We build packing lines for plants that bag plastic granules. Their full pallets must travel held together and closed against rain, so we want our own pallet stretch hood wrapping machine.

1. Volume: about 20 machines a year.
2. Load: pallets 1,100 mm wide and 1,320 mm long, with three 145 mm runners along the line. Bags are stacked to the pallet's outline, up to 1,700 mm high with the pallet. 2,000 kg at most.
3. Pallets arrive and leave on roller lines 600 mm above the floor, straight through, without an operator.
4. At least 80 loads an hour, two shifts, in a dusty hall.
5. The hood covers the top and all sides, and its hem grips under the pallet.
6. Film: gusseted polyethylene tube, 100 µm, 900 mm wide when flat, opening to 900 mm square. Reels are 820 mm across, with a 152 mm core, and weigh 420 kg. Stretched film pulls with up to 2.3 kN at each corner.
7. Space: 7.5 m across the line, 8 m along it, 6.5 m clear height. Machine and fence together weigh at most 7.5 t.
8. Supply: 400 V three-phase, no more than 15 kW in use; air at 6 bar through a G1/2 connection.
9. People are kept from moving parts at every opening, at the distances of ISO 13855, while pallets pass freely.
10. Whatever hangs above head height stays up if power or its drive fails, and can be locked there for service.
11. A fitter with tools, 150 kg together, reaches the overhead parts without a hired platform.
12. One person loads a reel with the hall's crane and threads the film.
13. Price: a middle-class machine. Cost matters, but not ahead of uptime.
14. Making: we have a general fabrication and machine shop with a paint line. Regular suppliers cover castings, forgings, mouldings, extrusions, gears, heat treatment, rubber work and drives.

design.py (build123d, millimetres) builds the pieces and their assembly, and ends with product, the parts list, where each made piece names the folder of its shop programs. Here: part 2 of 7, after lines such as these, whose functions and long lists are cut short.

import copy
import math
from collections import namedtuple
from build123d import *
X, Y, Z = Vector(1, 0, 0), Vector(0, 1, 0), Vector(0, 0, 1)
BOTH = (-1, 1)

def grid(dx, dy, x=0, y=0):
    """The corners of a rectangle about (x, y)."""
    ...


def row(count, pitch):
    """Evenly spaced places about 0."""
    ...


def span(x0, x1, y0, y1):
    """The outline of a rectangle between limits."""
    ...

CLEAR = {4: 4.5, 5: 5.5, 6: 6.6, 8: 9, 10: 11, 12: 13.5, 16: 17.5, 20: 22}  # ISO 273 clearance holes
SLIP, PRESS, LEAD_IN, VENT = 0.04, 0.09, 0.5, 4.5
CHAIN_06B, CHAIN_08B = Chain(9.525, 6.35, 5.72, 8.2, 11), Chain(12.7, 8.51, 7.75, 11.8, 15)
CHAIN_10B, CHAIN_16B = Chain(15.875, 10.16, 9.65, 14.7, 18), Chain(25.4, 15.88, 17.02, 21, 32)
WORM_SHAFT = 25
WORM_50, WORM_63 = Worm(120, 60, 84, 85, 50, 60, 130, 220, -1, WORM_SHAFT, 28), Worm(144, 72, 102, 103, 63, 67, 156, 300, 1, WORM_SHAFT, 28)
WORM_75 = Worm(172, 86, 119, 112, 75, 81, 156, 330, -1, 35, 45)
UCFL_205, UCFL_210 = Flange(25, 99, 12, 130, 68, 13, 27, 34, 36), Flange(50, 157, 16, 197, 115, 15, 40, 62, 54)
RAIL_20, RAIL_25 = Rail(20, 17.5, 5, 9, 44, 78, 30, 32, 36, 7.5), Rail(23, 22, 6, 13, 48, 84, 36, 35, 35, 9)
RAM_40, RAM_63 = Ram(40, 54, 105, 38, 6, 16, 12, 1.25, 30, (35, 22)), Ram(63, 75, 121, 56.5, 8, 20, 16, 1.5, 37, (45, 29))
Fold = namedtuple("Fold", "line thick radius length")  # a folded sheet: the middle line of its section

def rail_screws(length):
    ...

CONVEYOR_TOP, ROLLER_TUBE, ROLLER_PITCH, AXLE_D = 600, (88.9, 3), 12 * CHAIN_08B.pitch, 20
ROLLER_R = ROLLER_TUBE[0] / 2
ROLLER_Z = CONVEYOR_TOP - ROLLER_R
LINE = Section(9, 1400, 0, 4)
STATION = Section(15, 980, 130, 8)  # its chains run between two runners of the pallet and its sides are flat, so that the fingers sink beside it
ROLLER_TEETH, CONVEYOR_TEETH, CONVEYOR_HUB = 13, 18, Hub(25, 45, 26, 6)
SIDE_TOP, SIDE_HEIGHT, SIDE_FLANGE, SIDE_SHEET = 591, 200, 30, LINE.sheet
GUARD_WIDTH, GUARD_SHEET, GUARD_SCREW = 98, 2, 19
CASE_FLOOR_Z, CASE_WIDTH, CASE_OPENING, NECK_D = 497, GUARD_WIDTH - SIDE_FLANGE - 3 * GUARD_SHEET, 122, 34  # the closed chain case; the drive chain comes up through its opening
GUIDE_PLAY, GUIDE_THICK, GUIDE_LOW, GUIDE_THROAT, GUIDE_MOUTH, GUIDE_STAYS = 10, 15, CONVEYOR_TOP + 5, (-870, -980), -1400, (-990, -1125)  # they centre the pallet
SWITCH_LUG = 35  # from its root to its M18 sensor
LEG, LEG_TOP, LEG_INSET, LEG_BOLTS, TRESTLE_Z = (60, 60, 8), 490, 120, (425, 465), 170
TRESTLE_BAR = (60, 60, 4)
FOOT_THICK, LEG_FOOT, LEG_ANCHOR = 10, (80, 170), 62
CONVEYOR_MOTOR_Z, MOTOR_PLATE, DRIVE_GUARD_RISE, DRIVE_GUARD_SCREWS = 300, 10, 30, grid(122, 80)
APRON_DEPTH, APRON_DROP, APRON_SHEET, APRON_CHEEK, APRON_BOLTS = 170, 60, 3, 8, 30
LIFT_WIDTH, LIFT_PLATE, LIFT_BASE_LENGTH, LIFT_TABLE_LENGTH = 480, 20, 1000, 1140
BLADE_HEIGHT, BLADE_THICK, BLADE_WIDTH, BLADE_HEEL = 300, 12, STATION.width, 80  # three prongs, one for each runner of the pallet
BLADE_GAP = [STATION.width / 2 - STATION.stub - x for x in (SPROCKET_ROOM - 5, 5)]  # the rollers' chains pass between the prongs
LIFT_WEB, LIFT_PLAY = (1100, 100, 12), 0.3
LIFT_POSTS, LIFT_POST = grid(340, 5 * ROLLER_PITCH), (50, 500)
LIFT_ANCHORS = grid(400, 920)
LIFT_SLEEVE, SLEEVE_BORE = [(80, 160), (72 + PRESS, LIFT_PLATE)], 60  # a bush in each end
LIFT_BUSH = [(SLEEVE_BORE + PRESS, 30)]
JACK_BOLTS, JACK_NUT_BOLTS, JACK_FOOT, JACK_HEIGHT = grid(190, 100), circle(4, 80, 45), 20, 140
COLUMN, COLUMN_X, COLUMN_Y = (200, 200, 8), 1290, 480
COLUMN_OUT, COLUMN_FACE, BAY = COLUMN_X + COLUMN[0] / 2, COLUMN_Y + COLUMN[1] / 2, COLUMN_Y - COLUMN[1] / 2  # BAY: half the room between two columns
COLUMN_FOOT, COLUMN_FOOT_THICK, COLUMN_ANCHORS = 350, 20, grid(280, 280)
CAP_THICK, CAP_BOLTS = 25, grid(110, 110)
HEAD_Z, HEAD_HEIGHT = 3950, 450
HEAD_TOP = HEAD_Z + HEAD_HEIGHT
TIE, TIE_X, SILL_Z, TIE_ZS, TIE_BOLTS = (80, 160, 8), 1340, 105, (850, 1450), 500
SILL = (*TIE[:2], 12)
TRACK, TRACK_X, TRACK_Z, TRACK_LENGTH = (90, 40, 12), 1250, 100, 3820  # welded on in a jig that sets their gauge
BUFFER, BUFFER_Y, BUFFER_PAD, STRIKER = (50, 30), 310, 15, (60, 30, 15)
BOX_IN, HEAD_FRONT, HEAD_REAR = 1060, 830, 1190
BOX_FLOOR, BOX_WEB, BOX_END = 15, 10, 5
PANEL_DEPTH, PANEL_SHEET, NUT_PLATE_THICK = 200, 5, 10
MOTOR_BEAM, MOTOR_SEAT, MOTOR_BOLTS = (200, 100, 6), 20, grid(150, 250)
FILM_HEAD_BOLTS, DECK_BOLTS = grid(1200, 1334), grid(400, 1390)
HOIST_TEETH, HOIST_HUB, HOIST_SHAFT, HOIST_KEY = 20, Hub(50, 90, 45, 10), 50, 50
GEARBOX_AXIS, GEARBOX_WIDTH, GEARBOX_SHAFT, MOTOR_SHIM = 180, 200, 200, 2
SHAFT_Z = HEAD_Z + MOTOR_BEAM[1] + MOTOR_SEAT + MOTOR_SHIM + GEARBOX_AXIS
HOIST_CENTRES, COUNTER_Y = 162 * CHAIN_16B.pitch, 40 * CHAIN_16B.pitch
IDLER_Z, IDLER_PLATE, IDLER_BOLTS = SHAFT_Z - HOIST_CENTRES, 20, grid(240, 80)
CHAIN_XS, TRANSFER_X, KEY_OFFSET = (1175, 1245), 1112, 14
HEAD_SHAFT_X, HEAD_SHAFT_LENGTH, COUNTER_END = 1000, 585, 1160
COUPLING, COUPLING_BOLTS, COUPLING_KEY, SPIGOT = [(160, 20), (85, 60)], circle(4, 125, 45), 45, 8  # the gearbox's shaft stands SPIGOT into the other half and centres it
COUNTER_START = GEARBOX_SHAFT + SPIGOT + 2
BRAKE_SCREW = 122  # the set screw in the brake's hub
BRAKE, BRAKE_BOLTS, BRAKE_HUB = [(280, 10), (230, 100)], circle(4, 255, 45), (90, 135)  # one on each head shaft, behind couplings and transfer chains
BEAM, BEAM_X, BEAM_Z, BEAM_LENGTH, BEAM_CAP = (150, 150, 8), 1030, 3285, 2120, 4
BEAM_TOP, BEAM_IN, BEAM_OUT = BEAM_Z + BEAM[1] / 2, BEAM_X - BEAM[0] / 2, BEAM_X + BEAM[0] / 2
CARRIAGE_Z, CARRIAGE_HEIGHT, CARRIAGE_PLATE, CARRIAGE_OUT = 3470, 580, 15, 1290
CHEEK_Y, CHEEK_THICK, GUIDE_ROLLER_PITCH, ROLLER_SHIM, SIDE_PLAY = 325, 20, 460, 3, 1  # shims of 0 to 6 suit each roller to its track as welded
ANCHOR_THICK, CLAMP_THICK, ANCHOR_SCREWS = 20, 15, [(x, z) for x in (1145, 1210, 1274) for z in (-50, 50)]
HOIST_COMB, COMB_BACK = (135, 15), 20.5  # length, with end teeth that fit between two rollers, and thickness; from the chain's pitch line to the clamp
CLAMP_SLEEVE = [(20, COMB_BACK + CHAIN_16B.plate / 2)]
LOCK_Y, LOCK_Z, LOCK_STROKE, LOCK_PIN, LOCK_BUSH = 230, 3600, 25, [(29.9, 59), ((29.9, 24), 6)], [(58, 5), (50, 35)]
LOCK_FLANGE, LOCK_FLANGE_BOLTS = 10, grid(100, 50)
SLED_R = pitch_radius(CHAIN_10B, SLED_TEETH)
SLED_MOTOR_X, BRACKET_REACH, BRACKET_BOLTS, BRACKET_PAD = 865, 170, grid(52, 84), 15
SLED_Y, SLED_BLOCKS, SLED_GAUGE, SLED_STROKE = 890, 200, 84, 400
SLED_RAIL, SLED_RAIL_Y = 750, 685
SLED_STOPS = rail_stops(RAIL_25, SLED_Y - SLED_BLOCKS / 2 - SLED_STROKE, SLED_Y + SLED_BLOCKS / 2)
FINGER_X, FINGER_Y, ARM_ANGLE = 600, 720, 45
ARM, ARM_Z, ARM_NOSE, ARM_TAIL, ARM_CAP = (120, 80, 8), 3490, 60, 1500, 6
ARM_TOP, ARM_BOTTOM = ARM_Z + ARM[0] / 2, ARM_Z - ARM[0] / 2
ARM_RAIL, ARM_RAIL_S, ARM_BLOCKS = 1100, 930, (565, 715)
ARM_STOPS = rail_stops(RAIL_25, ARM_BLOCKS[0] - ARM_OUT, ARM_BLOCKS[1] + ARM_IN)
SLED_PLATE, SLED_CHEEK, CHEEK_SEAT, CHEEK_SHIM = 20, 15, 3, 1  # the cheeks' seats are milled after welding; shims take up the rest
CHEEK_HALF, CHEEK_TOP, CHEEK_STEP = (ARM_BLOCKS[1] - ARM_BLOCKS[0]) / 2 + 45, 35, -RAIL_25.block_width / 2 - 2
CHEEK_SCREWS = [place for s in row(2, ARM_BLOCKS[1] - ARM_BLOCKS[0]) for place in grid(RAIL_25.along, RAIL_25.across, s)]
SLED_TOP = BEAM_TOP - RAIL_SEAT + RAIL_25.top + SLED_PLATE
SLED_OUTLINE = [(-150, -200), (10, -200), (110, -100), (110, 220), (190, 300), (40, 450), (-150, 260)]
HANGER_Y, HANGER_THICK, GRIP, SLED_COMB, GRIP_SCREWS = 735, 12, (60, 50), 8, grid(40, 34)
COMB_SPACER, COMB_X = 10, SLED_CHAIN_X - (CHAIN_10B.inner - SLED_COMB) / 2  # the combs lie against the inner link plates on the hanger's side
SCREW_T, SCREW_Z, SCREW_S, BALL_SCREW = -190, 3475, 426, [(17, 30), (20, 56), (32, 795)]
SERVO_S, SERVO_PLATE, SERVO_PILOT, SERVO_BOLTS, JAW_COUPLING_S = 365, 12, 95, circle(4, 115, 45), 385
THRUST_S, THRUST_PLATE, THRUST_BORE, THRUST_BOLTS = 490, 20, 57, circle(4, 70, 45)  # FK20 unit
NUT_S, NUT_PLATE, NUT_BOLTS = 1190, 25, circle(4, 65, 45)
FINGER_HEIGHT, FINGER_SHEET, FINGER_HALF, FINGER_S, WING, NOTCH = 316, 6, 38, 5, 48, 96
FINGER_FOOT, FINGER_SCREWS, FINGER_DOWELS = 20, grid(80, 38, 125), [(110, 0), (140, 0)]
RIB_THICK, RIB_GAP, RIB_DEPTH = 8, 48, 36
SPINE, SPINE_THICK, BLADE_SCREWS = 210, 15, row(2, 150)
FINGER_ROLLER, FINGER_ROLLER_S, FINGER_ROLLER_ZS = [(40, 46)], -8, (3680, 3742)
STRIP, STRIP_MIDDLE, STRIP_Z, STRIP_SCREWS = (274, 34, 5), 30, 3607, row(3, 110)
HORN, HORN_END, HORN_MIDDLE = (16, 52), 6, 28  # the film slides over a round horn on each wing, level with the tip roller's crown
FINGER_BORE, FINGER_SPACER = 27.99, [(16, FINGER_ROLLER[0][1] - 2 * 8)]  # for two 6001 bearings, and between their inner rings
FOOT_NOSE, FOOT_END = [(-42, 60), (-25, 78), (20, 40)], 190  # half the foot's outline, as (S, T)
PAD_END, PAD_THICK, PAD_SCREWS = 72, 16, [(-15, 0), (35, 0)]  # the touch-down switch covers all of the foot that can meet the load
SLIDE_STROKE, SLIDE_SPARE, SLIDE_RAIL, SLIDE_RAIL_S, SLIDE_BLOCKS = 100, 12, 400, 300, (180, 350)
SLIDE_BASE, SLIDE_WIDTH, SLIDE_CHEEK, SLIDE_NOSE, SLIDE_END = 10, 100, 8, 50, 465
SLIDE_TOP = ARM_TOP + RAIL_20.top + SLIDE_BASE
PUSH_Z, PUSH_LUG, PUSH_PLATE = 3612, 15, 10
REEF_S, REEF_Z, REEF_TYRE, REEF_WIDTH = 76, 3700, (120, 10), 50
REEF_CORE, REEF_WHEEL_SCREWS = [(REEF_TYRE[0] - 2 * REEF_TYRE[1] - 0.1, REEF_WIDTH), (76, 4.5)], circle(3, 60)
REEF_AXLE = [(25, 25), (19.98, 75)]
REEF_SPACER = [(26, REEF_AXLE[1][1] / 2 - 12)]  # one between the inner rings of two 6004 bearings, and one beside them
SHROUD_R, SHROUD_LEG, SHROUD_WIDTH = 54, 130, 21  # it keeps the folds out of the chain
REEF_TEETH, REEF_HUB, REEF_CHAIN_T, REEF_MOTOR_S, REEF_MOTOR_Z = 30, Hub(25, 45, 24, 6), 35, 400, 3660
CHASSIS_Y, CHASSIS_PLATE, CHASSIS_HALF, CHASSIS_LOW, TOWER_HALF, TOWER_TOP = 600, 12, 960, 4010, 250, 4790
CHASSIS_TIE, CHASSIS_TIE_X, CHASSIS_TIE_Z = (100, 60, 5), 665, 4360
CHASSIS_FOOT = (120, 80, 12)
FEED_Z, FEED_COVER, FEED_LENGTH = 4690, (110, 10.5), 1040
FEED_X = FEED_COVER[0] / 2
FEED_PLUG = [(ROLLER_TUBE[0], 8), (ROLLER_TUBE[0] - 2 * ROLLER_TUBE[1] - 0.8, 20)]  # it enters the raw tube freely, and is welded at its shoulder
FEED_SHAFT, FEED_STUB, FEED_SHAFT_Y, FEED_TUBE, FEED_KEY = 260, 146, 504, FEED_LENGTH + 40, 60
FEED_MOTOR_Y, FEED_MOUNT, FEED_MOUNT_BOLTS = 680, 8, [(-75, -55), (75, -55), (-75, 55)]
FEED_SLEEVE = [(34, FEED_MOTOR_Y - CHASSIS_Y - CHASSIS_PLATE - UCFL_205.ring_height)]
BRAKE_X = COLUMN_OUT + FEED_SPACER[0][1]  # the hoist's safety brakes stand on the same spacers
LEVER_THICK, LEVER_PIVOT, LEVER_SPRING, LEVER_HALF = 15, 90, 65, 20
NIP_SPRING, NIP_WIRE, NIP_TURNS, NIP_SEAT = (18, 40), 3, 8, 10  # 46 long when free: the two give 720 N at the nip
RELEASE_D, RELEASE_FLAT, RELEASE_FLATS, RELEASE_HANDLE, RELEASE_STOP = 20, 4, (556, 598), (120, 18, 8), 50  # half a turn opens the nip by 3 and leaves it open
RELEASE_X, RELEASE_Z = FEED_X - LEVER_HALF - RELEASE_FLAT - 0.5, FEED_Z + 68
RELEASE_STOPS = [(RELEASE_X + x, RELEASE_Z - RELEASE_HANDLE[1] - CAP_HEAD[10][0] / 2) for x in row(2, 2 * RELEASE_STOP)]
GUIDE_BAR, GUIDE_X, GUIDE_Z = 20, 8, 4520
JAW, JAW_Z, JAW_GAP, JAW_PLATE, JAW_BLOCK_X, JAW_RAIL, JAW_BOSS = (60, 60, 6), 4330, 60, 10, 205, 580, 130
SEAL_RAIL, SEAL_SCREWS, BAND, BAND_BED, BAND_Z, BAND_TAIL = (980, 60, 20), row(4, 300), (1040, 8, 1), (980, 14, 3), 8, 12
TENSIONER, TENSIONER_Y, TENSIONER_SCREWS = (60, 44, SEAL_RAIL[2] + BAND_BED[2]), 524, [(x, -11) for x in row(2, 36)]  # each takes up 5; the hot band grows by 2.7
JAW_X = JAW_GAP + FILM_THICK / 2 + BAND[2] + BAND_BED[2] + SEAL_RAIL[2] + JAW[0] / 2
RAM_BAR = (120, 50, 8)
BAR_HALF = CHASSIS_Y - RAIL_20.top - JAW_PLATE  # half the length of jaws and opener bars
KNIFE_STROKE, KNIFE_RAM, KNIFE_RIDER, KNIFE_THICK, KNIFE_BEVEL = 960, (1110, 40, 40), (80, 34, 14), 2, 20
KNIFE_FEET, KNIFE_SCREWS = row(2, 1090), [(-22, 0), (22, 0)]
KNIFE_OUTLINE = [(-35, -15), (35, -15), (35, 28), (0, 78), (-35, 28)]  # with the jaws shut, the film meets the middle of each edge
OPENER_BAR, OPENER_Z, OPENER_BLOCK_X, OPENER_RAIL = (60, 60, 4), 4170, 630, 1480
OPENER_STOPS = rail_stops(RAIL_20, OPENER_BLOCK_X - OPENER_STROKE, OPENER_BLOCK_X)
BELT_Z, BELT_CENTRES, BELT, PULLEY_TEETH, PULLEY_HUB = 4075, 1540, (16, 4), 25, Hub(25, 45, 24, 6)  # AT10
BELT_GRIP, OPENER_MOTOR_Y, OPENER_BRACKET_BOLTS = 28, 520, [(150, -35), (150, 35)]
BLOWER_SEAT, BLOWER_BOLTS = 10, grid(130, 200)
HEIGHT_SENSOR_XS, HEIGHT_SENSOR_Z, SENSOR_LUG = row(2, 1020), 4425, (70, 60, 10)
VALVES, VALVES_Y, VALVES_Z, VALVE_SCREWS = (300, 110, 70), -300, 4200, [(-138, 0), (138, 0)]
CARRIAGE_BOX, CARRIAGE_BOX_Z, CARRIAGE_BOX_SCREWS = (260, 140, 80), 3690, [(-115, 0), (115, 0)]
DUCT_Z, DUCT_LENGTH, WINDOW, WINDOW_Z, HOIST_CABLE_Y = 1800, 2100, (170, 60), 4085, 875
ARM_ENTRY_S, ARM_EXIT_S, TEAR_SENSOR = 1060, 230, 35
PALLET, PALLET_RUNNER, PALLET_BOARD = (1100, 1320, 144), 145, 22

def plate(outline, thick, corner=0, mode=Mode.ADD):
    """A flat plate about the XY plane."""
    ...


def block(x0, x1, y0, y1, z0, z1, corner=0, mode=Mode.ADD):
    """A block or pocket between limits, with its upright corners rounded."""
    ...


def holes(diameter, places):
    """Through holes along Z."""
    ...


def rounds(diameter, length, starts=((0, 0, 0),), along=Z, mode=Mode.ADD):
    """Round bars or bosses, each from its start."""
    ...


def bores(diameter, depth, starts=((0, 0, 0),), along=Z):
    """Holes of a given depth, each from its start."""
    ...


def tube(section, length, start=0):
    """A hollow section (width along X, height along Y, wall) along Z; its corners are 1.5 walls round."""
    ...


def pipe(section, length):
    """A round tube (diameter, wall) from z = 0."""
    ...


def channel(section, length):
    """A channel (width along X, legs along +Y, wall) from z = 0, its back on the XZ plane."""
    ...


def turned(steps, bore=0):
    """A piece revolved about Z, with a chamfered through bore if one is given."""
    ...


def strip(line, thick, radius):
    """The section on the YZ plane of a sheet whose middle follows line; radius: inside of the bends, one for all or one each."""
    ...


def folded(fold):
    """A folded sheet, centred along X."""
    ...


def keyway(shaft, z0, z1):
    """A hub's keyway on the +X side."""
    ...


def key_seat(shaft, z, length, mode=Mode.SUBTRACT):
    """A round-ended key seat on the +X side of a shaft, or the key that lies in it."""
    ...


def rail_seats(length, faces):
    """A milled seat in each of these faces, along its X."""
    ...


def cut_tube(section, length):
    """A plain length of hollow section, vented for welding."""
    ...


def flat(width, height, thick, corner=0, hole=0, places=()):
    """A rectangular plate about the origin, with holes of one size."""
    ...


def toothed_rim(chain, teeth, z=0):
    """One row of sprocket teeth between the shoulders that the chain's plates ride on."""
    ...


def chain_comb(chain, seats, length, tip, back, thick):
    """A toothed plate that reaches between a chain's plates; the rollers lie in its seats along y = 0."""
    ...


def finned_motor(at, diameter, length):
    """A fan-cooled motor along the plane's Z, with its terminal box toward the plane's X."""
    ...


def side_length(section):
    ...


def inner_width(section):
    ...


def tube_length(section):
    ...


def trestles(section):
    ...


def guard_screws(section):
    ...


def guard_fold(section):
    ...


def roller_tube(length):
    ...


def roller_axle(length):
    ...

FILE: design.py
def make_station_side():
    """The roller axles are on y = 0."""
    half, top = side_length(STATION) / 2, SIDE_TOP - ROLLER_Z
    with BuildPart() as piece:
        plate(span(-half, half, LEG_BOLTS[0] - 20 - ROLLER_Z, top), STATION.sheet, 5)
        holes(CLEAR[10], [(x, 0) for x in row(STATION.rollers, ROLLER_PITCH)])
        holes(CLEAR[8], [(x, z - ROLLER_Z) for x in trestles(STATION) for z in LEG_BOLTS])
    return piece.part


def make_centring_guide():
    """Its edge leads the pallet's runner from the width of the infeed into the throat, at whose end the origin lies."""
    flare, straight, mouth = (LINE.width - PALLET[0]) / 2 - GUIDE_PLAY, GUIDE_THROAT[1] - GUIDE_THROAT[0], GUIDE_MOUTH - GUIDE_THROAT[0]
    with BuildPart() as piece:
        plate([(0, 0), (0, straight), (flare + 5, mouth), (flare + 35, mouth), (flare - 25, GUIDE_STAYS[1] - GUIDE_THROAT[0]), (30, 0)], GUIDE_THICK, 10)
    return piece.part


def make_guide_stay():
    """It stands out from the station's side; the guide lies on y = 0."""
    step = SIDE_TOP - 6 - GUIDE_LOW
    with BuildPart() as piece:
        plate([(0, -150), (30, -150), (150, -25), (150, 0), (55, 0), (45, step), (0, step)], GUIDE_THICK)
    return piece.part


def make_line_chain_guard():
    with BuildPart() as piece:
        folded(guard_fold(LINE))
        holes(CLEAR[4], [(x, GUARD_SCREW) for x in guard_screws(LINE)])
    return piece.part


def make_chain_skirt():
    """The inner wall of the chain case; the rollers' necks drop into its slots on y = 0."""
    half = side_length(LINE) / 2
    with BuildPart() as piece:
        plate(span(-half, half, CASE_FLOOR_Z - ROLLER_Z, SIDE_TOP - ROLLER_Z), GUARD_SHEET)
        with BuildSketch() as slots, Locations(*[(x, ROLLER_R / 2) for x in row(LINE.rollers, ROLLER_PITCH)]):
            SlotCenterToCenter(ROLLER_R, NECK_D + 4, rotation=90)
        extrude(slots.sketch, GUARD_SHEET, both=True, mode=Mode.SUBTRACT)
    return piece.part


CHAIN_FLOOR = Fold([(CASE_OPENING - side_length(LINE) / 2, GUARD_SHEET / 2), *[((side_length(LINE) - GUARD_SHEET) / 2, z) for z in (GUARD_SHEET / 2, SIDE_TOP - 1 - CASE_FLOOR_Z)]],
                   GUARD_SHEET, GUARD_SHEET, CASE_WIDTH)


def make_chain_floor():
    with BuildPart() as piece:
        folded(CHAIN_FLOOR)
    return piece.part


def make_line_roller_tube():
    return roller_tube(LINE.width)


def make_station_roller_tube():
    return roller_tube(tube_length(STATION))


def make_station_roller_stub():
    return roller_tube(STATION.stub)


def make_line_roller_axle():
    return roller_axle(inner_width(LINE))


def make_station_roller_axle():
    return roller_axle(inner_width(STATION))


def make_conveyor_leg():
    with BuildPart() as piece:
        tube(LEG, LEG_TOP - FOOT_THICK)
        bores(8, LEG[2], [(LEG[0] / 2, 0, z - FOOT_THICK) for z in LEG_BOLTS], -X)
    return piece.part


def make_conveyor_foot():
    return flat(*LEG_FOOT, FOOT_THICK, 8, CLEAR[12], [(0, LEG_ANCHOR)])


def make_line_trestle_bar():
    return cut_tube(TRESTLE_BAR, inner_width(LINE) - 2 * LEG[0])


def make_station_trestle_bar():
    return cut_tube(TRESTLE_BAR, inner_width(STATION) - 2 * LEG[0])


def make_conveyor_motor_plate():
    foot, heel = TRESTLE_Z + LEG[1] / 2 - CONVEYOR_MOTOR_Z, LEG_INSET + LEG[0] / 2
    with BuildPart() as piece:
        plate([(-70, -70), (LEG_INSET - 60, foot), (heel, foot), (heel, -50), (70, 0), (70, 70), (-70, 70)], MOTOR_PLATE)
        Hole(24)
        holes(CLEAR[8], grid(WORM_63.bolts, WORM_63.bolts))
        holes(6, DRIVE_GUARD_SCREWS)
    return piece.part


DRIVE_GUARD = Fold([(side * y, z) for side in BOTH for y, z in ((47, 72), (47, GUARD_SHEET / 2), (72, GUARD_SHEET / 2))[::side]], GUARD_SHEET, GUARD_SHEET, 330)


def make_drive_guard():
    """X is up."""
    with BuildPart() as piece:
        folded(DRIVE_GUARD)
        holes(CLEAR[6], [(z - DRIVE_GUARD_RISE, y) for y, z in DRIVE_GUARD_SCREWS])
    return piece.part


APRON = Fold([(0, 0), (APRON_DEPTH, 0), (APRON_DEPTH, -APRON_DROP)], APRON_SHEET, APRON_SHEET, inner_width(LINE) + 2 * SIDE_FLANGE)


def make_apron():
    with BuildPart() as piece:
        folded(APRON)
    return piece.part


def make_apron_cheek():
    """X runs out from the conveyor's end, Y is the height above the floor."""
    nose, low, step = APRON_DEPTH - 10, LEG_BOLTS[0] - 20, LEG_BOLTS[1] + 20
    with BuildPart() as piece:
        plate([(-2 * APRON_BOLTS, low), (20, low), (nose, SIDE_TOP - APRON_DROP), (nose, SIDE_TOP), (0, SIDE_TOP), (0, step), (-2 * APRON_BOLTS, step)], APRON_CHEEK)
        holes(8, [(-APRON_BOLTS, z) for z in LEG_BOLTS])
    return piece.part


def make_roller_head(room, rows=(), through=False):
    """A bearing head that is pressed into the tube below z = 0, with or without sprocket teeth; through: it enters a second tube as well."""
    with BuildPart() as piece:
        for z, way in ((0, Z), (room, -Z))[:1 + through]:
            rounds(ROLLER_TUBE[0] - 2 * ROLLER_TUBE[1], 22, [(0, 0, z)], -way)
            rounds(ROLLER_TUBE[0] - 2, 2, [(0, 0, z)], way)
        rounds(NECK_D, room - 0.5)
        for z in rows:
            toothed_rim(CHAIN_08B, ROLLER_TEETH, z)
        Hole(AXLE_D / 2 + SLIP)
    return piece.part


# ================================================================ Pallet lift
def make_lift_base():
    with BuildPart() as piece:
        plate(span(-LIFT_WIDTH / 2, LIFT_WIDTH / 2, -LIFT_BASE_LENGTH / 2, LIFT_BASE_LENGTH / 2), LIFT_PLATE, 20)
        holes(CLEAR[20], LIFT_ANCHORS)
        holes(12, JACK_BOLTS)
        with Locations(*[Plane((x, y, -LIFT_PLATE / 2), z_dir=-Z) for x, y in LIFT_POSTS]):
            CounterSinkHole(CLEAR[12] / 2, 13.44, counter_sink_angle=90)
        for end in BOTH:
            plate(span(-100, 100, *sorted((end * 160, end * 400))), LIFT_PLATE, 30, Mode.SUBTRACT)
    return piece.part


def make_lift_post():
    with BuildPart() as piece:
        rounds(*LIFT_POST)
        bores(12, 32)
    return piece.part


def make_lift_table():
    with BuildPart() as piece:
        plate(span(-LIFT_WIDTH / 2, LIFT_WIDTH / 2, -LIFT_TABLE_LENGTH / 2, LIFT_TABLE_LENGTH / 2), LIFT_PLATE, 20)
        Hole(22)
        holes(LIFT_SLEEVE[1][0] - PRESS, LIFT_POSTS)
        holes(8, JACK_NUT_BOLTS)
        holes(CLEAR[6], LIFT_ANCHORS)  # holds the plate while the sleeves' seats are bored
    return piece.part


def make_lift_blade():
    """It stands on the table, and its heels are welded down the table's edges and the webs."""
    half, (inner, outer), tip = LIFT_WIDTH / 2, BLADE_GAP, BLADE_WIDTH / 2
    edge = [(half, 0), (half, -BLADE_HEEL), (outer + 30, -BLADE_HEEL), (outer + 80, 0), (outer + 80, BLADE_HEIGHT - 130), (tip, BLADE_HEIGHT - 40), (tip, BLADE_HEIGHT)]
    with BuildPart() as piece:
        plate(edge + [(-x, z) for x, z in edge[::-1]], BLADE_THICK)
        for side in BOTH:
            plate(span(*sorted((side * inner, side * outer)), 12, 2 * BLADE_HEIGHT), BLADE_THICK, 15, Mode.SUBTRACT)
            plate(span(*sorted((side * 40, side * (half - 30))), 70, BLADE_HEIGHT - 50), BLADE_THICK, 25, Mode.SUBTRACT)
    return piece.part


def make_lift_web():
    length, depth, thick = LIFT_WEB
    edge = [(length / 5, -depth), (length / 2, -0.6 * depth), (length / 2, 0)]
    with BuildPart() as piece:
        plate(edge + [(-y, z) for y, z in edge[::-1]], thick)
    return piece.part


def make_lift_bush():
    with BuildPart() as piece:
        turned(LIFT_BUSH, LIFT_POST[0] + LIFT_PLAY)
    return piece.part


def make_lift_sleeve():
    with BuildPart() as piece:
        turned(LIFT_SLEEVE, SLEEVE_BORE)
    return piece.part


def make_jack():
    with BuildPart() as piece:
        block(-115, 115, -70, 70, 0, JACK_FOOT, 10)
        block(-70, 70, -70, 70, 0, JACK_HEIGHT, 20)
        rounds(70, 60, [(30, 50, 100)], Y)
        finned_motor(Plane((30, 110, 100), x_dir=-X, z_dir=Y), 176, 380)
        bores(40 + 2 * SLIP, 120, [(0, 0, JACK_HEIGHT)], -Z)
        holes(CLEAR[12], JACK_BOLTS)
    return piece.part


def make_ball_nut(screw, body, flange, length, bolts):
    """A flanged ball nut: the flange is 12 thick below z = 0."""
    with BuildPart() as piece:
        rounds(body, length, along=-Z)
        rounds(flange, 12, along=-Z)
        Hole(screw / 2 + SLIP)
        holes(CLEAR[8], bolts)
    return piece.part


def make_round(steps):
    with BuildPart() as piece:
        turned(steps)
    return piece.part


# ================================================================ Side frames
def make_column():
    return cut_tube(COLUMN, HEAD_Z - CAP_THICK - COLUMN_FOOT_THICK)


def make_column_foot():
    return flat(COLUMN_FOOT, COLUMN_FOOT, COLUMN_FOOT_THICK, 15, CLEAR[20], COLUMN_ANCHORS)


def make_column_cap():
    return flat(*COLUMN[:2], CAP_THICK, 12, 16, CAP_BOLTS)


def make_side_tie():
    with BuildPart() as piece:
        tube(TIE, 2 * BAY)
        bores(8, TIE[2], [(TIE[0] / 2, 0, BAY + y) for y in row(2, TIE_BOLTS)], -X)
    return piece.part


def make_sill():
    with BuildPart() as piece:
        tube(SILL, 2 * BAY)
        bores(12, SILL[2], [(-SILL[0] / 2, z, BAY + y) for y, z in IDLER_BOLTS], X)
    return piece.part


def make_lock_tie():
    with BuildPart() as piece:
        tube(TIE, 2 * BAY)
        bores(70, TIE[2], [(TIE[0] / 2, 0, BAY + LOCK_Y)], -X)
        bores(LOCK_BUSH[1][0] + 0.4, TIE[2], [(-TIE[0] / 2, 0, BAY + LOCK_Y)], X)
        bores(8, TIE[2], [(TIE[0] / 2, z, BAY + LOCK_Y + y) for y, z in LOCK_FLANGE_BOLTS], -X)
    return piece.part


def make_lock_bush():
    with BuildPart() as piece:
        turned(LOCK_BUSH, 30.2)
    return piece.part


def make_lock_pin():
    with BuildPart() as piece:
        turned(LOCK_PIN)
        bores(RAM_40.thread, 30)
    return piece.part


def make_lock_flange():
    with BuildPart() as piece:
        plate(span(-65, 65, -40, 40), LOCK_FLANGE, 6)
        Hole(RAM_40.spigot[0] / 2 + 0.25)
        holes(CLEAR[6], grid(RAM_40.bolts, RAM_40.bolts))
        holes(CLEAR[8], LOCK_FLANGE_BOLTS)
    return piece.part


def make_guide_track():
    with BuildPart() as piece:
        channel(TRACK, TRACK_LENGTH)
    return piece.part


def make_buffer_pad():
    with BuildPart() as piece:
        plate(span(-45, TIE_X - SILL[0] / 2 - TRACK_X, -45, BAY - BUFFER_Y), BUFFER_PAD, 6)
        Hole(5)
    return piece.part


def make_switch_lug():
    with BuildPart() as piece:
        plate(span(-22, SWITCH_LUG, -22, 22), SENSOR_LUG[2], 3)
        Hole(9)
    return piece.part


def make_idler_plate():
    """Its slots tension the hoist chains."""
    with BuildPart() as piece:
        plate(span(-150, 150, -75, 75), IDLER_PLATE, 8)
        holes(20, [(0, IDLER_Z - SILL_Z)])
        with BuildSketch(), Locations(*IDLER_BOLTS):
            SlotOverall(34, 14.5, rotation=90)
        extrude(amount=IDLER_PLATE, both=True, mode=Mode.SUBTRACT)
    return piece.part


# ================================================================ Head ring
def make_box_floor():
    """The origin is on the columns' line."""
    with BuildPart() as piece:
        plate(span(BOX_IN + BOX_WEB - COLUMN_X, COLUMN_OUT - BOX_WEB - COLUMN_X, BOX_END - HEAD_FRONT, HEAD_REAR - BOX_END), BOX_FLOOR)
        plate(span(CHAIN_XS[0] - 35 - COLUMN_X, CHAIN_XS[1] + 35 - COLUMN_X, -120, 120), BOX_FLOOR, 20, Mode.SUBTRACT)
        holes(CLEAR[16], [(x, y + side * COLUMN_Y) for x, y in CAP_BOLTS for side in BOTH])
        holes(10, [(TRACK_X - COLUMN_X, side * BUFFER_Y) for side in BOTH])
    return piece.part


def box_web(shafts):
    """X runs along the conveyor; the shafts are on y = 0."""
    (wide, high), level = WINDOW, WINDOW_Z - SHAFT_Z
    plate(span(BOX_END - HEAD_FRONT, HEAD_REAR - BOX_END, HEAD_Z - SHAFT_Z, HEAD_TOP - SHAFT_Z), BOX_WEB)
    plate(span(COLUMN_Y - wide / 2, COLUMN_Y + wide / 2, level - high / 2, level + high / 2), BOX_WEB, 10, Mode.SUBTRACT)
    holes(66, [(y, 0) for y in shafts])
    holes(CLEAR[16], [(y + bolt, 0) for y in shafts for bolt in row(2, UCFL_210.span)])


def make_box_inner_web():
    with BuildPart() as piece:
        box_web([0, COUNTER_Y])
        holes(30, [(HOIST_CABLE_Y, WINDOW_Z - SHAFT_Z)])
        holes(5, [(VALVES_Y + y, VALVES_Z + z - SHAFT_Z) for y, z in VALVE_SCREWS])
    return piece.part


def make_box_outer_web():
    with BuildPart() as piece:
        box_web([0])
        holes(10, BRAKE_BOLTS)
    return piece.part


def make_box_end():
    return flat(COLUMN_OUT - BOX_IN, HEAD_HEIGHT, BOX_END)


PANEL = Fold([(y, z * (HEAD_HEIGHT - PANEL_SHEET) / 2) for y, z in ((PANEL_DEPTH, 1), (PANEL_SHEET / 2, 1), (PANEL_SHEET / 2, -1), (PANEL_DEPTH, -1))], PANEL_SHEET, 6, 2 * BOX_IN)


def make_head_panel():
    with BuildPart() as piece:
        folded(PANEL)
        bores(CLEAR[8], PANEL_SHEET, [(x, HEAD_FRONT - y, HEAD_HEIGHT / 2) for x, y in FILM_HEAD_BOLTS + DECK_BOLTS if y > 0], -Z)
    return piece.part


def make_nut_plate():
    return flat(90, 60, NUT_PLATE_THICK, 4, 8, [(0, 0)])


def make_motor_beam():
    return cut_tube(MOTOR_BEAM, 2 * BOX_IN)


def make_motor_seat():
    return flat(GEARBOX_WIDTH + 20, 310, MOTOR_SEAT, 10, 16, MOTOR_BOLTS)


# ================================================================ Hoist
def make_head_shaft():
    with BuildPart() as piece:
        rounds(HOIST_SHAFT, HEAD_SHAFT_LENGTH)
        for x in (TRANSFER_X, *CHAIN_XS):
            key_seat(HOIST_SHAFT, x + KEY_OFFSET - HEAD_SHAFT_X, HOIST_KEY)
        key_seat(HOIST_SHAFT, BRAKE_X + BRAKE_HUB[1] / 2 - HEAD_SHAFT_X, HOIST_KEY)
    return piece.part


def make_safety_brake():
    """Springs close it whenever its coil has no current; its inside is left off"""
    with BuildPart() as piece:
        turned(BRAKE, BRAKE_HUB[0] + 2 * SLIP)
        holes(CLEAR[10], BRAKE_BOLTS)
    return piece.part


def make_brake_hub():
    with BuildPart() as piece:
        turned([BRAKE_HUB], HOIST_SHAFT)
        keyway(HOIST_SHAFT, 0, BRAKE_HUB[1])
        bores(10, BRAKE_HUB[0] / 2, [(0, 0, BRAKE_SCREW)], -X)
    return piece.part


def make_motor_shim():
    """It is picked from 0.5 to 4 thick, to bring the gearbox in line with the countershafts' bearings."""
    return flat(GEARBOX_WIDTH, 50, MOTOR_SHIM, 4, CLEAR[20], [(x, 0) for x, y in MOTOR_BOLTS if y > 0])


def make_countershaft():
    with BuildPart() as piece:
        rounds(HOIST_SHAFT, COUNTER_END - COUNTER_START)
        for x in (GEARBOX_SHAFT + COUPLING_KEY, TRANSFER_X + KEY_OFFSET):
            key_seat(HOIST_SHAFT, x - COUNTER_START, HOIST_KEY)
    return piece.part


def make_coupling_half():
    with BuildPart() as piece:
        turned(COUPLING, HOIST_SHAFT + 0.04)
        keyway(HOIST_SHAFT, 0, 80)
        holes(CLEAR[12], COUPLING_BOLTS)
        bores(10, 50, [(0, 0, 50)], -X)
    return piece.part


def make_hoist_gearmotor():
    """The output lies along Z, the motor points along +X, the feet are toward -Y."""
    half = GEARBOX_WIDTH / 2
    with BuildPart() as piece:
        block(-100, 100, -GEARBOX_AXIS, 110, 8 - half, half - 8, 30)
        block(-150, 150, -GEARBOX_AXIS, 25 - GEARBOX_AXIS, -half, half)
        rounds(150, GEARBOX_WIDTH, [(0, 0, -half)])
        rounds(140, 80, [(90, 0, 0)], X)
        finned_motor(Plane((170, 0, 0), x_dir=Z, z_dir=X), 250, 520)
        Hole(30 + SLIP)
        bores(CLEAR[16], 25, [(y, -GEARBOX_AXIS, x) for x, y in MOTOR_BOLTS], Y)
    return piece.part


def make_hoist_output():
    with BuildPart() as piece:
        Cylinder(HOIST_SHAFT / 2, 2 * (GEARBOX_SHAFT + SPIGOT))
        Cylinder(30, GEARBOX_WIDTH + 10)
        for side in BOTH:
            key_seat(HOIST_SHAFT, side * (GEARBOX_SHAFT - COUPLING_KEY), HOIST_KEY, Mode.ADD)
    return piece.part


# ================================================================ Carriages
BEAM_SEATS = [[Plane((x, BEAM[1] / 2, BEAM_LENGTH / 2 + end * SLED_RAIL_Y), x_dir=Z, z_dir=Y) for x in row(2, SLED_GAUGE)] for end in BOTH]


def make_side_beam():
    """Z runs from the front end to the rear, Y is up."""
    middle, top = BEAM_LENGTH / 2, BEAM[1] / 2
    with BuildPart() as piece:
        tube(BEAM, BEAM_LENGTH)
        for end, seats in zip(BOTH, BEAM_SEATS):
            rail_seats(SLED_RAIL, seats)
            bores(6, BEAM[2], [(x, top, middle + end * SLED_RAIL_Y + y) for x in row(2, SLED_GAUGE) for y in rail_screws(SLED_RAIL)], -Y)
            bores(10, BEAM[2], [(side * (SLED_GAUGE / 2 - across), top, middle + end * y) for y, across in SLED_STOPS for side in BOTH], -Y)
    return piece.part


def make_bracket_pad():
    return flat(86, 118, BRACKET_PAD, 6, 12, BRACKET_BOLTS)


def make_idler_pad():
    return flat(70, 70, BRACKET_PAD, 6, 12, [(0, 0)])


def make_beam_cap():
    return flat(BEAM[0] - 6, BEAM[1] - 6, BEAM_CAP, 9)


def make_carriage_plate():
    half = CHEEK_Y + CHEEK_THICK / 2
    with BuildPart() as piece:
        plate(span(-half, half, -CARRIAGE_HEIGHT / 2, CARRIAGE_HEIGHT / 2), CARRIAGE_PLATE)
        plate(span(-50, 260, -90, 110), CARRIAGE_PLATE, 30, Mode.SUBTRACT)
        holes(5, [(y, CARRIAGE_BOX_Z + z - CARRIAGE_Z) for y, z in CARRIAGE_BOX_SCREWS])
    return piece.part


def make_carriage_cheek():
    """The origin is midway between the guide rollers."""
    with BuildPart() as piece:
        plate(span(BEAM_OUT + CARRIAGE_PLATE - TRACK_X, CARRIAGE_OUT - TRACK_X, -CARRIAGE_HEIGHT / 2, CARRIAGE_HEIGHT / 2), CHEEK_THICK)
        plate(span(-90, -10, -160, 160), CHEEK_THICK, 30, Mode.SUBTRACT)
        holes(20, [(0, z) for z in row(2, GUIDE_ROLLER_PITCH)])
    return piece.part


def make_buffer_striker():
    return flat(*STRIKER)


def make_chain_anchor():
    with BuildPart() as piece:
        plate(span(BEAM_OUT + CARRIAGE_PLATE - TRACK_X, CARRIAGE_OUT - TRACK_X, -80, 80), ANCHOR_THICK)
        holes(10, [(x - TRACK_X, z) for x, z in ANCHOR_SCREWS])
    return piece.part


def make_anchor_clamp():
    with BuildPart() as piece:
        plate(span(ANCHOR_SCREWS[0][0] - 17 - TRACK_X, CARRIAGE_OUT + 1 - TRACK_X, -75, 75), CLAMP_THICK, 6)
        holes(CLEAR[10], [(x - TRACK_X, z) for x, z in ANCHOR_SCREWS])
    return piece.part


def make_hoist_comb():
    with BuildPart() as piece:
        chain_comb(CHAIN_16B, 5, HOIST_COMB[0], -CHAIN_16B.roller / 2, COMB_BACK, HOIST_COMB[1])
    return piece.part


def make_clamp_sleeve():
    with BuildPart() as piece:
        turned(CLAMP_SLEEVE, CLEAR[10])
    return piece.part


def make_lock_lug():
    with BuildPart() as piece:
        plate([(-50, -50), (CHEEK_Y - CHEEK_THICK / 2 - LOCK_Y, -100), (CHEEK_Y - CHEEK_THICK / 2 - LOCK_Y, 50), (-50, 50)], CHEEK_THICK)
        Hole(17)
    return piece.part


SLED_BRACKET = Fold([(-72, 5), (92, 5), *[(y, BEAM_IN - BRACKET_PAD - SLED_MOTOR_X - 5) for y in (92, 220)]], 10, 12, 134)


def motor_bracket(worm):
    with BuildPart() as piece:
        folded(SLED_BRACKET)
        holes(worm.shaft + 23, [(0, 0)])
        holes(CLEAR[8], grid(worm.bolts, worm.bolts))
        holes(22, [(z, BRACKET_REACH + y) for y, z in BRACKET_BOLTS])  # 10 of travel sets the chain's tension, or the gears' backlash
    return piece.part


def make_sled_motor_bracket():
    return motor_bracket(WORM_75)


def make_reel_motor_bracket():
    return motor_bracket(WORM_63)


def make_guide_roller():
    """A combined bearing: its ring runs between the track's legs, its small roller on the track's back; drawn as one solid"""
    reach = BAY - TRACK[2] - CHEEK_Y - CHEEK_THICK / 2 - ROLLER_SHIM - SIDE_PLAY
    with BuildPart() as piece:
        rounds(20, ROLLER_SHIM + CHEEK_THICK + 22, along=-Z)
        rounds(42, reach - 3)
        rounds(TRACK[0] - 2 * TRACK[2] - 0.2, 22, [(0, 0, 3)])
        rounds(22, 14, [(-7, 0, reach - 11)], X)
    return piece.part


def make_buffer():
    with BuildPart() as piece:
        rounds(*BUFFER)
        rounds(10, 14, along=-Z)
    return piece.part


# ================================================================ Sleds
def make_sled_plate():
    with BuildPart() as piece:
        plate(SLED_OUTLINE, SLED_PLATE, 10)
        holes(CLEAR[6], [place for x, y in grid(SLED_GAUGE, SLED_BLOCKS) for place in grid(RAIL_25.across, RAIL_25.along, x, y)])
    return piece.part


def make_sled_cheek():
    """The origin is midway between the rail blocks, whose seat looks toward +Z."""
    with BuildPart() as piece:
        plate(span(-CHEEK_HALF, CHEEK_HALF, SLED_TOP - ARM_Z, CHEEK_TOP), SLED_CHEEK, 4)
        block(-CHEEK_HALF, CHEEK_HALF, CHEEK_STEP, CHEEK_TOP, SLED_CHEEK / 2 - CHEEK_SEAT, SLED_CHEEK, mode=Mode.SUBTRACT)
        holes(CLEAR[6], CHEEK_SCREWS)
    return piece.part


def make_cheek_shim():
    """It is picked from 0.3 to 1.5 thick, so that the blocks are screwed on unstrained and the arm lies in line with its ball screw."""
    return flat(2 * CHEEK_HALF - 20, RAIL_25.block_width, CHEEK_SHIM, 3, CLEAR[6], CHEEK_SCREWS)


def make_servo_plate():
    with BuildPart() as piece:
        plate(span(-60, 60, SLED_TOP - SCREW_Z, 60), SERVO_PLATE, 4)
        Hole(SERVO_PILOT / 2)  # bored in line with the thrust plate, after welding
        holes(8, SERVO_BOLTS)
    return piece.part


def make_thrust_plate():
    with BuildPart() as piece:
        plate(span(-50, 50, SLED_TOP - SCREW_Z, 45), THRUST_PLATE, 4)
        Hole(THRUST_BORE / 2)
        holes(6, THRUST_BOLTS)
    return piece.part


def make_chain_hanger():
    """Drilled for both runs of the chain."""
    with BuildPart() as piece:
        plate(span(-40, 40, -72, SLED_TOP - SLED_PLATE - BEAM_Z), HANGER_THICK, 4)
        holes(CLEAR[6], [(y, z + run * SLED_R) for y, z in GRIP_SCREWS for run in BOTH])
    return piece.part


def make_sled_comb():
    """Two of them close round three rollers of the chain; their ends are hollowed for the next two."""
    with BuildPart() as piece:
        chain_comb(CHAIN_10B, 5, GRIP[0], 0.5, GRIP[1] / 2, SLED_COMB)
        holes(6, [(x, y) for x, y in GRIP_SCREWS if y > 0])
    return piece.part


def make_comb_spacer():
    return flat(GRIP[0], 18, COMB_SPACER, 2, CLEAR[6], [(x, 0) for x, y in GRIP_SCREWS if y > 0])


# ================================================================ Arms
ARM_SEATS = [Plane((0, side * ARM[1] / 2, ARM_RAIL_S - ARM_NOSE), x_dir=Z, z_dir=Y * side) for side in BOTH]


def make_arm():
    """Z runs out from the nose, X is up."""
    top, wall = ARM[0] / 2, ARM[2]
    with BuildPart() as piece:
        tube(ARM, ARM_TAIL - ARM_NOSE)
        rail_seats(ARM_RAIL, ARM_SEATS)
        for side in BOTH:
            bores(6, wall, [(0, side * ARM[1] / 2, ARM_RAIL_S + s - ARM_NOSE) for s in rail_screws(ARM_RAIL)], Y * -side)
            bores(10, wall, [(-across, side * ARM[1] / 2, s - ARM_NOSE) for s, across in ARM_STOPS], Y * -side)
        bores(5, wall, [(top, 0, SLIDE_RAIL_S + s - ARM_NOSE) for s in rail_screws(SLIDE_RAIL)], -X)
        bores(8, wall, [(-top, t, s - ARM_NOSE) for s, t in FINGER_SCREWS], X)
        bores(12, wall, [(-top, t, s - ARM_NOSE) for s, t in FINGER_DOWELS], X)
        bores(14, wall, [(top, 0, ARM_ENTRY_S - ARM_NOSE)], -X)
        bores(14, wall, [(-top, 0, ARM_EXIT_S - ARM_NOSE)], X)
    return piece.part

def make_arm_nose_cap():
    return flat(ARM[1] - 8, ARM[0] - 8, ARM_CAP, 8, 18, [(0, 20)])


def make_arm_tail_cap():
    return flat(ARM[1] + 2 * RAIL_25.height, ARM[0] + 12, ARM_CAP, 8)


def make_nut_bracket():
    """It reaches from the arm's top over the sled's cheek; the origin is on the ball screw."""
    seat, far = ARM_TOP - SCREW_Z, 26 - SCREW_T
    with BuildPart() as piece:
        plate([(-45, -45), (45, -45), (45, seat - 35), (80, seat), (far, seat), (far, seat + 50), (40, seat + 50), (-45, 40)], NUT_PLATE, 5)
        Hole(26)
        holes(8, NUT_BOLTS)  # drilled from the rails' seats, after welding
    return piece.part


def make_cylinder_bracket():
    with BuildPart() as piece:
        plate(span(-29, 29, ARM_TOP - PUSH_Z, 30), PUSH_PLATE, 3)
        Hole(RAM_40.spigot[0] / 2 + 0.25)
        holes(CLEAR[6], grid(RAM_40.bolts, RAM_40.bolts))
    return piece.part


# ================================================================ Fingers
def finger_line(wing):
    """The blade's middle line as (T, S): a flat back and two wings, which lie along the sides of the load."""
    t, s = FINGER_HALF + wing * math.cos(math.radians(ARM_ANGLE)), FINGER_S - wing * math.sin(math.radians(ARM_ANGLE))
    return [(-t, s), (-FINGER_HALF, FINGER_S), (FINGER_HALF, FINGER_S), (t, s)]


def wing_face(side):
    """The middle of a wear strip's seat, and the way it looks, as (S, T)."""
    t, s = finger_line(STRIP_MIDDLE)[-1]
    out = Vector(1, 0).rotate(Axis.Z, side * ARM_ANGLE)
    return Vector(s, side * t) + out * FINGER_SHEET / 2, out


FINGER = Fold(finger_line(WING), FINGER_SHEET, 9, FINGER_HEIGHT)


def make_finger_blade():
    """X is up, Y is T, Z is S."""
    middle = ARM_BOTTOM + FINGER_HEIGHT / 2
    with BuildPart() as piece:
        folded(FINGER)
        window = Pos(X=FINGER_HEIGHT / 2) * strip(finger_line(8), FINGER_SHEET + 4, FINGER.radius - 2)
        extrude(window, NOTCH, both=True, mode=Mode.SUBTRACT)
        for seat, out in map(wing_face, BOTH):
            bores(5, FINGER_SHEET, [(STRIP_Z + z - middle, seat.Y, seat.X) for z in STRIP_SCREWS], Vector(0, -out.Y, -out.X))
        with Locations(*[((SPINE - FINGER_HEIGHT) / 2 + z, 0, FINGER_S + FINGER_SHEET / 2) for z in BLADE_SCREWS]):
            CounterSinkHole(CLEAR[6] / 2, 6.72, counter_sink_angle=90)
    return piece.part


def make_finger_spine():
    return flat(RIB_GAP, SPINE, SPINE_THICK, 0, 6, [(0, z) for z in BLADE_SCREWS])


def make_finger_horn():
    with BuildPart() as piece:
        rounds(*HORN)
        fillet(piece.edges().filter_by(GeomType.CIRCLE), HORN_END)
    return piece.part


def make_finger_rib():
    """Its head stays inside the tip roller's circle."""
    back, step, tip = FINGER_S - FINGER_SHEET / 2, FINGER_HEIGHT - NOTCH + 5, FINGER_ROLLER_ZS[1] - ARM_BOTTOM
    head = [(FINGER_ROLLER_S + s, tip + z) for s, z in ((14, 9), (7, 16), (-7, 16), (-17, 6))]
    with BuildPart() as piece:
        plate([(-RIB_DEPTH, 0), (back, 0), (back, step), (6, step + 10), *head, (-RIB_DEPTH, step)], RIB_THICK, 3)
        holes(12, [(FINGER_ROLLER_S, z - ARM_BOTTOM) for z in FINGER_ROLLER_ZS])
    return piece.part


def foot_outline(end):
    half = [*FOOT_NOSE, (end, FOOT_NOSE[-1][1])]
    return [(s, -t) for s, t in half] + half[::-1]


def make_finger_foot():
    with BuildPart() as piece:
        plate(foot_outline(FOOT_END), FINGER_FOOT, 4)
        holes(CLEAR[8], FINGER_SCREWS)
        holes(12, FINGER_DOWELS)
        bores(5, 14, [(s, t, -FINGER_FOOT / 2) for s, t in PAD_SCREWS])
    return piece.part


def make_wear_strip():
    with BuildPart() as piece:
        plate(span(-STRIP[0] / 2, STRIP[0] / 2, -STRIP[1] / 2, STRIP[1] / 2), STRIP[2], 8)
        with Locations(*[(z, 0, STRIP[2] / 2) for z in STRIP_SCREWS]):
            CounterSinkHole(CLEAR[5] / 2, 5.6, counter_sink_angle=90)
    return piece.part


def make_finger_roller():
    with BuildPart() as piece:
        turned(FINGER_ROLLER, FINGER_BORE)  # M6 seat for two 6001 bearings
    return piece.part


def make_finger_spacer():
    with BuildPart() as piece:
        turned(FINGER_SPACER, 12.2)
    return piece.part


# ================================================================ Reefing slides
def make_slide_base():
    with BuildPart() as piece:
        plate(span(110 - SLIDE_RAIL_S, SLIDE_END + 5 - SLIDE_RAIL_S, -SLIDE_WIDTH / 2, SLIDE_WIDTH / 2), SLIDE_BASE)
        holes(CLEAR[5], [place for s in SLIDE_BLOCKS for place in grid(RAIL_20.along, RAIL_20.across, s - SLIDE_RAIL_S)])
    return piece.part


def slide_cheek(end):
    """The origin is on the reefing roller's axle."""
    plate(span(SLIDE_NOSE - REEF_S, end - REEF_S, SLIDE_TOP - SLIDE_BASE - 12 - REEF_Z, 22), SLIDE_CHEEK, 15)
    Hole(CLEAR[10] / 2)
    holes(46, [(14, -72)])


def make_slide_long_cheek():
    motor = (REEF_MOTOR_S - REEF_S, REEF_MOTOR_Z - REEF_Z)
    with BuildPart() as piece:
        slide_cheek(SLIDE_END)
        holes(46, [motor])
        holes(CLEAR[8], grid(WORM_50.bolts, WORM_50.bolts, *motor))
    return piece.part


def make_slide_short_cheek():
    with BuildPart() as piece:
        slide_cheek(220)
    return piece.part


def make_slide_lug():
    with BuildPart() as piece:
        plate(span(-20, 20, SLIDE_TOP - PUSH_Z, 18), PUSH_LUG, 3)
        Hole(RAM_40.thread / 2)
    return piece.part


def make_reefing_core():
    with BuildPart() as piece:
        turned(REEF_CORE, 41.98)  # N7 seat for two 6004 bearings
        bores(5, 19, [(x, y, REEF_WIDTH + REEF_CORE[1][1]) for x, y in REEF_WHEEL_SCREWS], -Z)
    return piece.part


def make_reefing_tyre():
    with BuildPart() as piece:
        pipe(REEF_TYRE, REEF_WIDTH)
    return piece.part


def make_reefing_axle():
    with BuildPart() as piece:
        turned(REEF_AXLE)
        bores(10, 19)
        bores(10, 19, [(0, 0, SLIDE_WIDTH)], -Z)
    return piece.part


def make_reefing_spacer():
    with BuildPart() as piece:
        turned(REEF_SPACER, 20.2)
    return piece.part


SHROUD = Fold([(s, side * SHROUD_R) for side in BOTH for s in (-SHROUD_R, SHROUD_LEG)[::side]], GUARD_SHEET, SHROUD_R - 4, SHROUD_WIDTH)


def make_chain_shroud():
    with BuildPart() as piece:
        folded(SHROUD)
    return piece.part


def make_shroud_plate():
    """The roller's axle comes in along its slot."""
    r = SHROUD_R + GUARD_SHEET / 2
    with BuildPart() as piece:
        with BuildSketch() as face:
            Polygon(*span(-r, SHROUD_LEG, -r, r), align=None)
            fillet(face.vertices().group_by(Axis.X)[0], SHROUD.radius + GUARD_SHEET)
            with Locations((SHROUD_LEG / 2, 0)):
                SlotCenterToCenter(SHROUD_LEG, 30, mode=Mode.SUBTRACT)
        extrude(amount=GUARD_SHEET / 2, both=True)
    return piece.part


def make_servo():
    with BuildPart() as piece:
        block(-50, 50, -50, 50, -12, 0, 6)
        rounds(96, 200, along=-Z)
        block(-48, 48, -48, 48, -150, -12, 42)
        rounds(SERVO_PILOT - 0.02, 3)
        rounds(26, 70, [(0, 0, -130), (0, 0, -175)], X)  # power and encoder sockets
        bores(19 + 2 * SLIP, 123, [(0, 0, 3)], -Z)
        holes(CLEAR[8], SERVO_BOLTS)
    return piece.part


def make_jaw_coupling():
    with BuildPart() as piece:
        turned([(40, 25), (37, 16), (40, 25)])
        bores(19, 26)
        bores(17, 26, [(0, 0, 66)], -Z)
        bores(6, 20, [(0, 0, 12), (0, 0, 54)], X)
    return piece.part


def make_thrust_unit():
    with BuildPart() as piece:
        block(-34, 34, -34, 34, 0, 22, 5)
        rounds(THRUST_BORE - 0.02, 30, along=-Z)
        Hole(16 + SLIP)
        holes(CLEAR[6], THRUST_BOLTS)
    return piece.part


def make_touch_pad():
    with BuildPart() as piece:
        plate(foot_outline(PAD_END), PAD_THICK, 4)
        with Locations(*[(s, t, PAD_THICK / 2) for s, t in PAD_SCREWS]):
            CounterBoreHole(CLEAR[5] / 2, 5, PAD_THICK - 4)
    return piece.part


def make_flush_sensor():
    """Its lens lies in its flat head, and looks along +Z."""
    with BuildPart() as piece:
        rounds(18, TEAR_SENSOR, along=-Z)
        turned([((26, 20), 3)])
    return piece.part


# ================================================================ Film head
def make_head_plate():
    """Front and rear are alike; the origin is on the film's plane, level with the top of the head ring."""
    low, top, feed = CHASSIS_LOW - HEAD_TOP, TOWER_TOP - HEAD_TOP, FEED_Z - HEAD_TOP
    half = [(CHASSIS_HALF, low), (CHASSIS_HALF, 25), (TOWER_HALF + 60, 25), (TOWER_HALF, 85), (TOWER_HALF, top)]
    with BuildPart() as piece:
        plate(half + [(-x, z) for x, z in half[::-1]], CHASSIS_PLATE, 15)
        plate(span(-FEED_X - 16, -FEED_X + 16, feed - 18, top + 20), CHASSIS_PLATE, 12, Mode.SUBTRACT)
        holes(28, [(FEED_X, feed)])
        holes(RELEASE_D + 0.5, [(RELEASE_X, RELEASE_Z - HEAD_TOP)])
        holes(10, [(x, z - HEAD_TOP) for x, z in RELEASE_STOPS])
        holes(12, [(x - FEED_X, feed) for x in row(2, UCFL_205.span)])
        holes(10, [(x - FEED_X, feed + z) for x, z in FEED_MOUNT_BOLTS] + [(FEED_X, feed - LEVER_PIVOT)])
        holes(CLEAR[8], [(x, GUIDE_Z - HEAD_TOP) for x in row(2, 2 * (GUIDE_X + 1) + GUIDE_BAR)])
        holes(5, [(x, JAW_Z - HEAD_TOP) for x in rail_screws(JAW_RAIL)] + [(x, OPENER_Z - HEAD_TOP) for x in rail_screws(OPENER_RAIL)])
        holes(10, [(side * x, OPENER_Z + across - HEAD_TOP) for x, across in OPENER_STOPS for side in BOTH])
        holes(10, [(BELT_CENTRES / 2 + x, BELT_Z + z - HEAD_TOP) for x, z in OPENER_BRACKET_BOLTS])
        holes(12, [(-BELT_CENTRES / 2, BELT_Z - HEAD_TOP)])
    return piece.part


def make_head_tie():
    return cut_tube(CHASSIS_TIE, 2 * CHASSIS_Y)


def make_head_foot():
    return flat(*CHASSIS_FOOT, 4, CLEAR[8], [(0, FILM_HEAD_BOLTS[-1][1] - CHASSIS_Y - CHASSIS_PLATE - CHASSIS_FOOT[1] / 2)])


def make_cylinder_bar():
    with BuildPart() as piece:
        channel(RAM_BAR, 2 * CHASSIS_Y)
        bores(RAM_63.spigot[0] + 1, RAM_BAR[2], [(0, 0, CHASSIS_Y)], Y)
        bores(CLEAR[8], RAM_BAR[2], [(x, 0, CHASSIS_Y + z) for x, z in grid(RAM_63.bolts, RAM_63.bolts)], Y)
    return piece.part


def make_blower_seat():
    return flat(170, 240, BLOWER_SEAT, 8, 8, BLOWER_BOLTS)


def make_spring_seat():
    return flat(2 * (CHASSIS_Y - COLUMN_FACE) - LEVER_THICK, 40, NIP_SEAT, 0, 6, [(0, 0)])


def make_seal_jaw():
    """X points away from the film, Y is up."""
    with BuildPart() as piece:
        tube(JAW, 2 * BAR_HALF)
        bores(6, JAW[2], [(-JAW[0] / 2, -10, BAR_HALF + y) for y in SEAL_SCREWS], X)
        bores(5, JAW[2], [(-JAW[0] / 2, z, BAR_HALF + end * TENSIONER_Y + y) for y, z in TENSIONER_SCREWS for end in BOTH], X)
        bores(6, JAW[2], [(0, JAW[1] / 2, BAR_HALF + y) for y in KNIFE_FEET], -Y)
    return piece.part


def make_jaw_end_plate():
    with BuildPart() as piece:
        plate(span(round(JAW_X) - 38 - JAW_BLOCK_X, 28, -38, 38), JAW_PLATE, 5)
        holes(CLEAR[5], grid(RAIL_20.along, RAIL_20.across))
    return piece.part


def make_jaw_boss():
    with BuildPart() as piece:
        rounds(40, JAW_BOSS)
        bores(RAM_63.thread, 40, [(0, 0, JAW_BOSS)], -Z)
    return piece.part


def make_sealing_rail():
    with BuildPart() as piece:
        Box(*SEAL_RAIL, align=(Align.CENTER, Align.CENTER, Align.MIN))
        with Locations(*[(y, -10, SEAL_RAIL[2]) for y in SEAL_SCREWS]):
            CounterSinkHole(CLEAR[6] / 2, 6.72, counter_sink_angle=90)
    return piece.part


def make_heating_band():
    """Its coppered ends are turned down into the tensioners."""
    length, width, thick = BAND
    with BuildPart() as piece:
        block(-length / 2, length / 2, -width / 2, width / 2, -BAND_TAIL, thick)
        block(thick - length / 2, length / 2 - thick, -width, width, -BAND_TAIL, 0, mode=Mode.SUBTRACT)
    return piece.part


def make_band_tensioner():
    """An insulating block; its sprung clamp, which is the band's terminal too, is drawn as a slit"""
    (length, width, height), end = TENSIONER, BAND[0] / 2 - TENSIONER_Y
    with BuildPart() as piece:
        block(-length / 2, length / 2, -width / 2, width / 2, 0, height, 3)
        block(end - BAND[2], end, -BAND_Z - BAND[1] / 2, BAND_Z + BAND[1] / 2, height - BAND_TAIL, height, mode=Mode.SUBTRACT)
        with Locations(*[(x, y * side, height) for x, y in TENSIONER_SCREWS for side in BOTH]):
            CounterBoreHole(CLEAR[5] / 2, 5, height - 10)
    return piece.part


def make_knife():
    with BuildPart() as piece:
        plate(KNIFE_OUTLINE, KNIFE_THICK)
        holes(CLEAR[5], KNIFE_SCREWS)
        for a, b in zip(KNIFE_OUTLINE[2:], KNIFE_OUTLINE[3:]):
            edge = Axis((*a, -KNIFE_THICK / 2), Vector(b) - Vector(a))
            split(bisect_by=Plane(edge.position, z_dir=Z.rotate(Axis((0, 0, 0), edge.direction), KNIFE_BEVEL)), keep=Keep.BOTTOM)
    return piece.part


FILM_GUIDE = Fold([(0, -85), (0, 45), (22, 80)], 2, 3, FEED_LENGTH)


def make_film_guide():
    with BuildPart() as piece:
        folded(FILM_GUIDE)
    return piece.part


def make_guide_bar():
    with BuildPart() as piece:
        Box(GUIDE_BAR, GUIDE_BAR, 2 * CHASSIS_Y)
        for end in BOTH:
            bores(8, 20, [(0, 0, end * CHASSIS_Y)], Z * -end)
    return piece.part


def make_feed_tube():
    return roller_tube(FEED_TUBE)


def make_feed_hub():
    with BuildPart() as piece:
        turned(FEED_PLUG, WORM_SHAFT + 0.2)
    return piece.part


def make_feed_shaft():
    with BuildPart() as piece:
        rounds(WORM_SHAFT, FEED_SHAFT)
        key_seat(WORM_SHAFT, FEED_MOTOR_Y + WORM_50.width / 2 - FEED_SHAFT_Y, FEED_KEY)
        bores(10, 24, [(0, 0, FEED_SHAFT)], -Z)
    return piece.part


def make_feed_stub():
    with BuildPart() as piece:
        rounds(WORM_SHAFT, FEED_STUB)
    return piece.part


def make_feed_sleeve():
    with BuildPart() as piece:
        turned(FEED_SLEEVE, WORM_SHAFT + 0.2)
    return piece.part


def make_feed_cover():
    with BuildPart() as piece:
        pipe(FEED_COVER, FEED_LENGTH)
    return piece.part
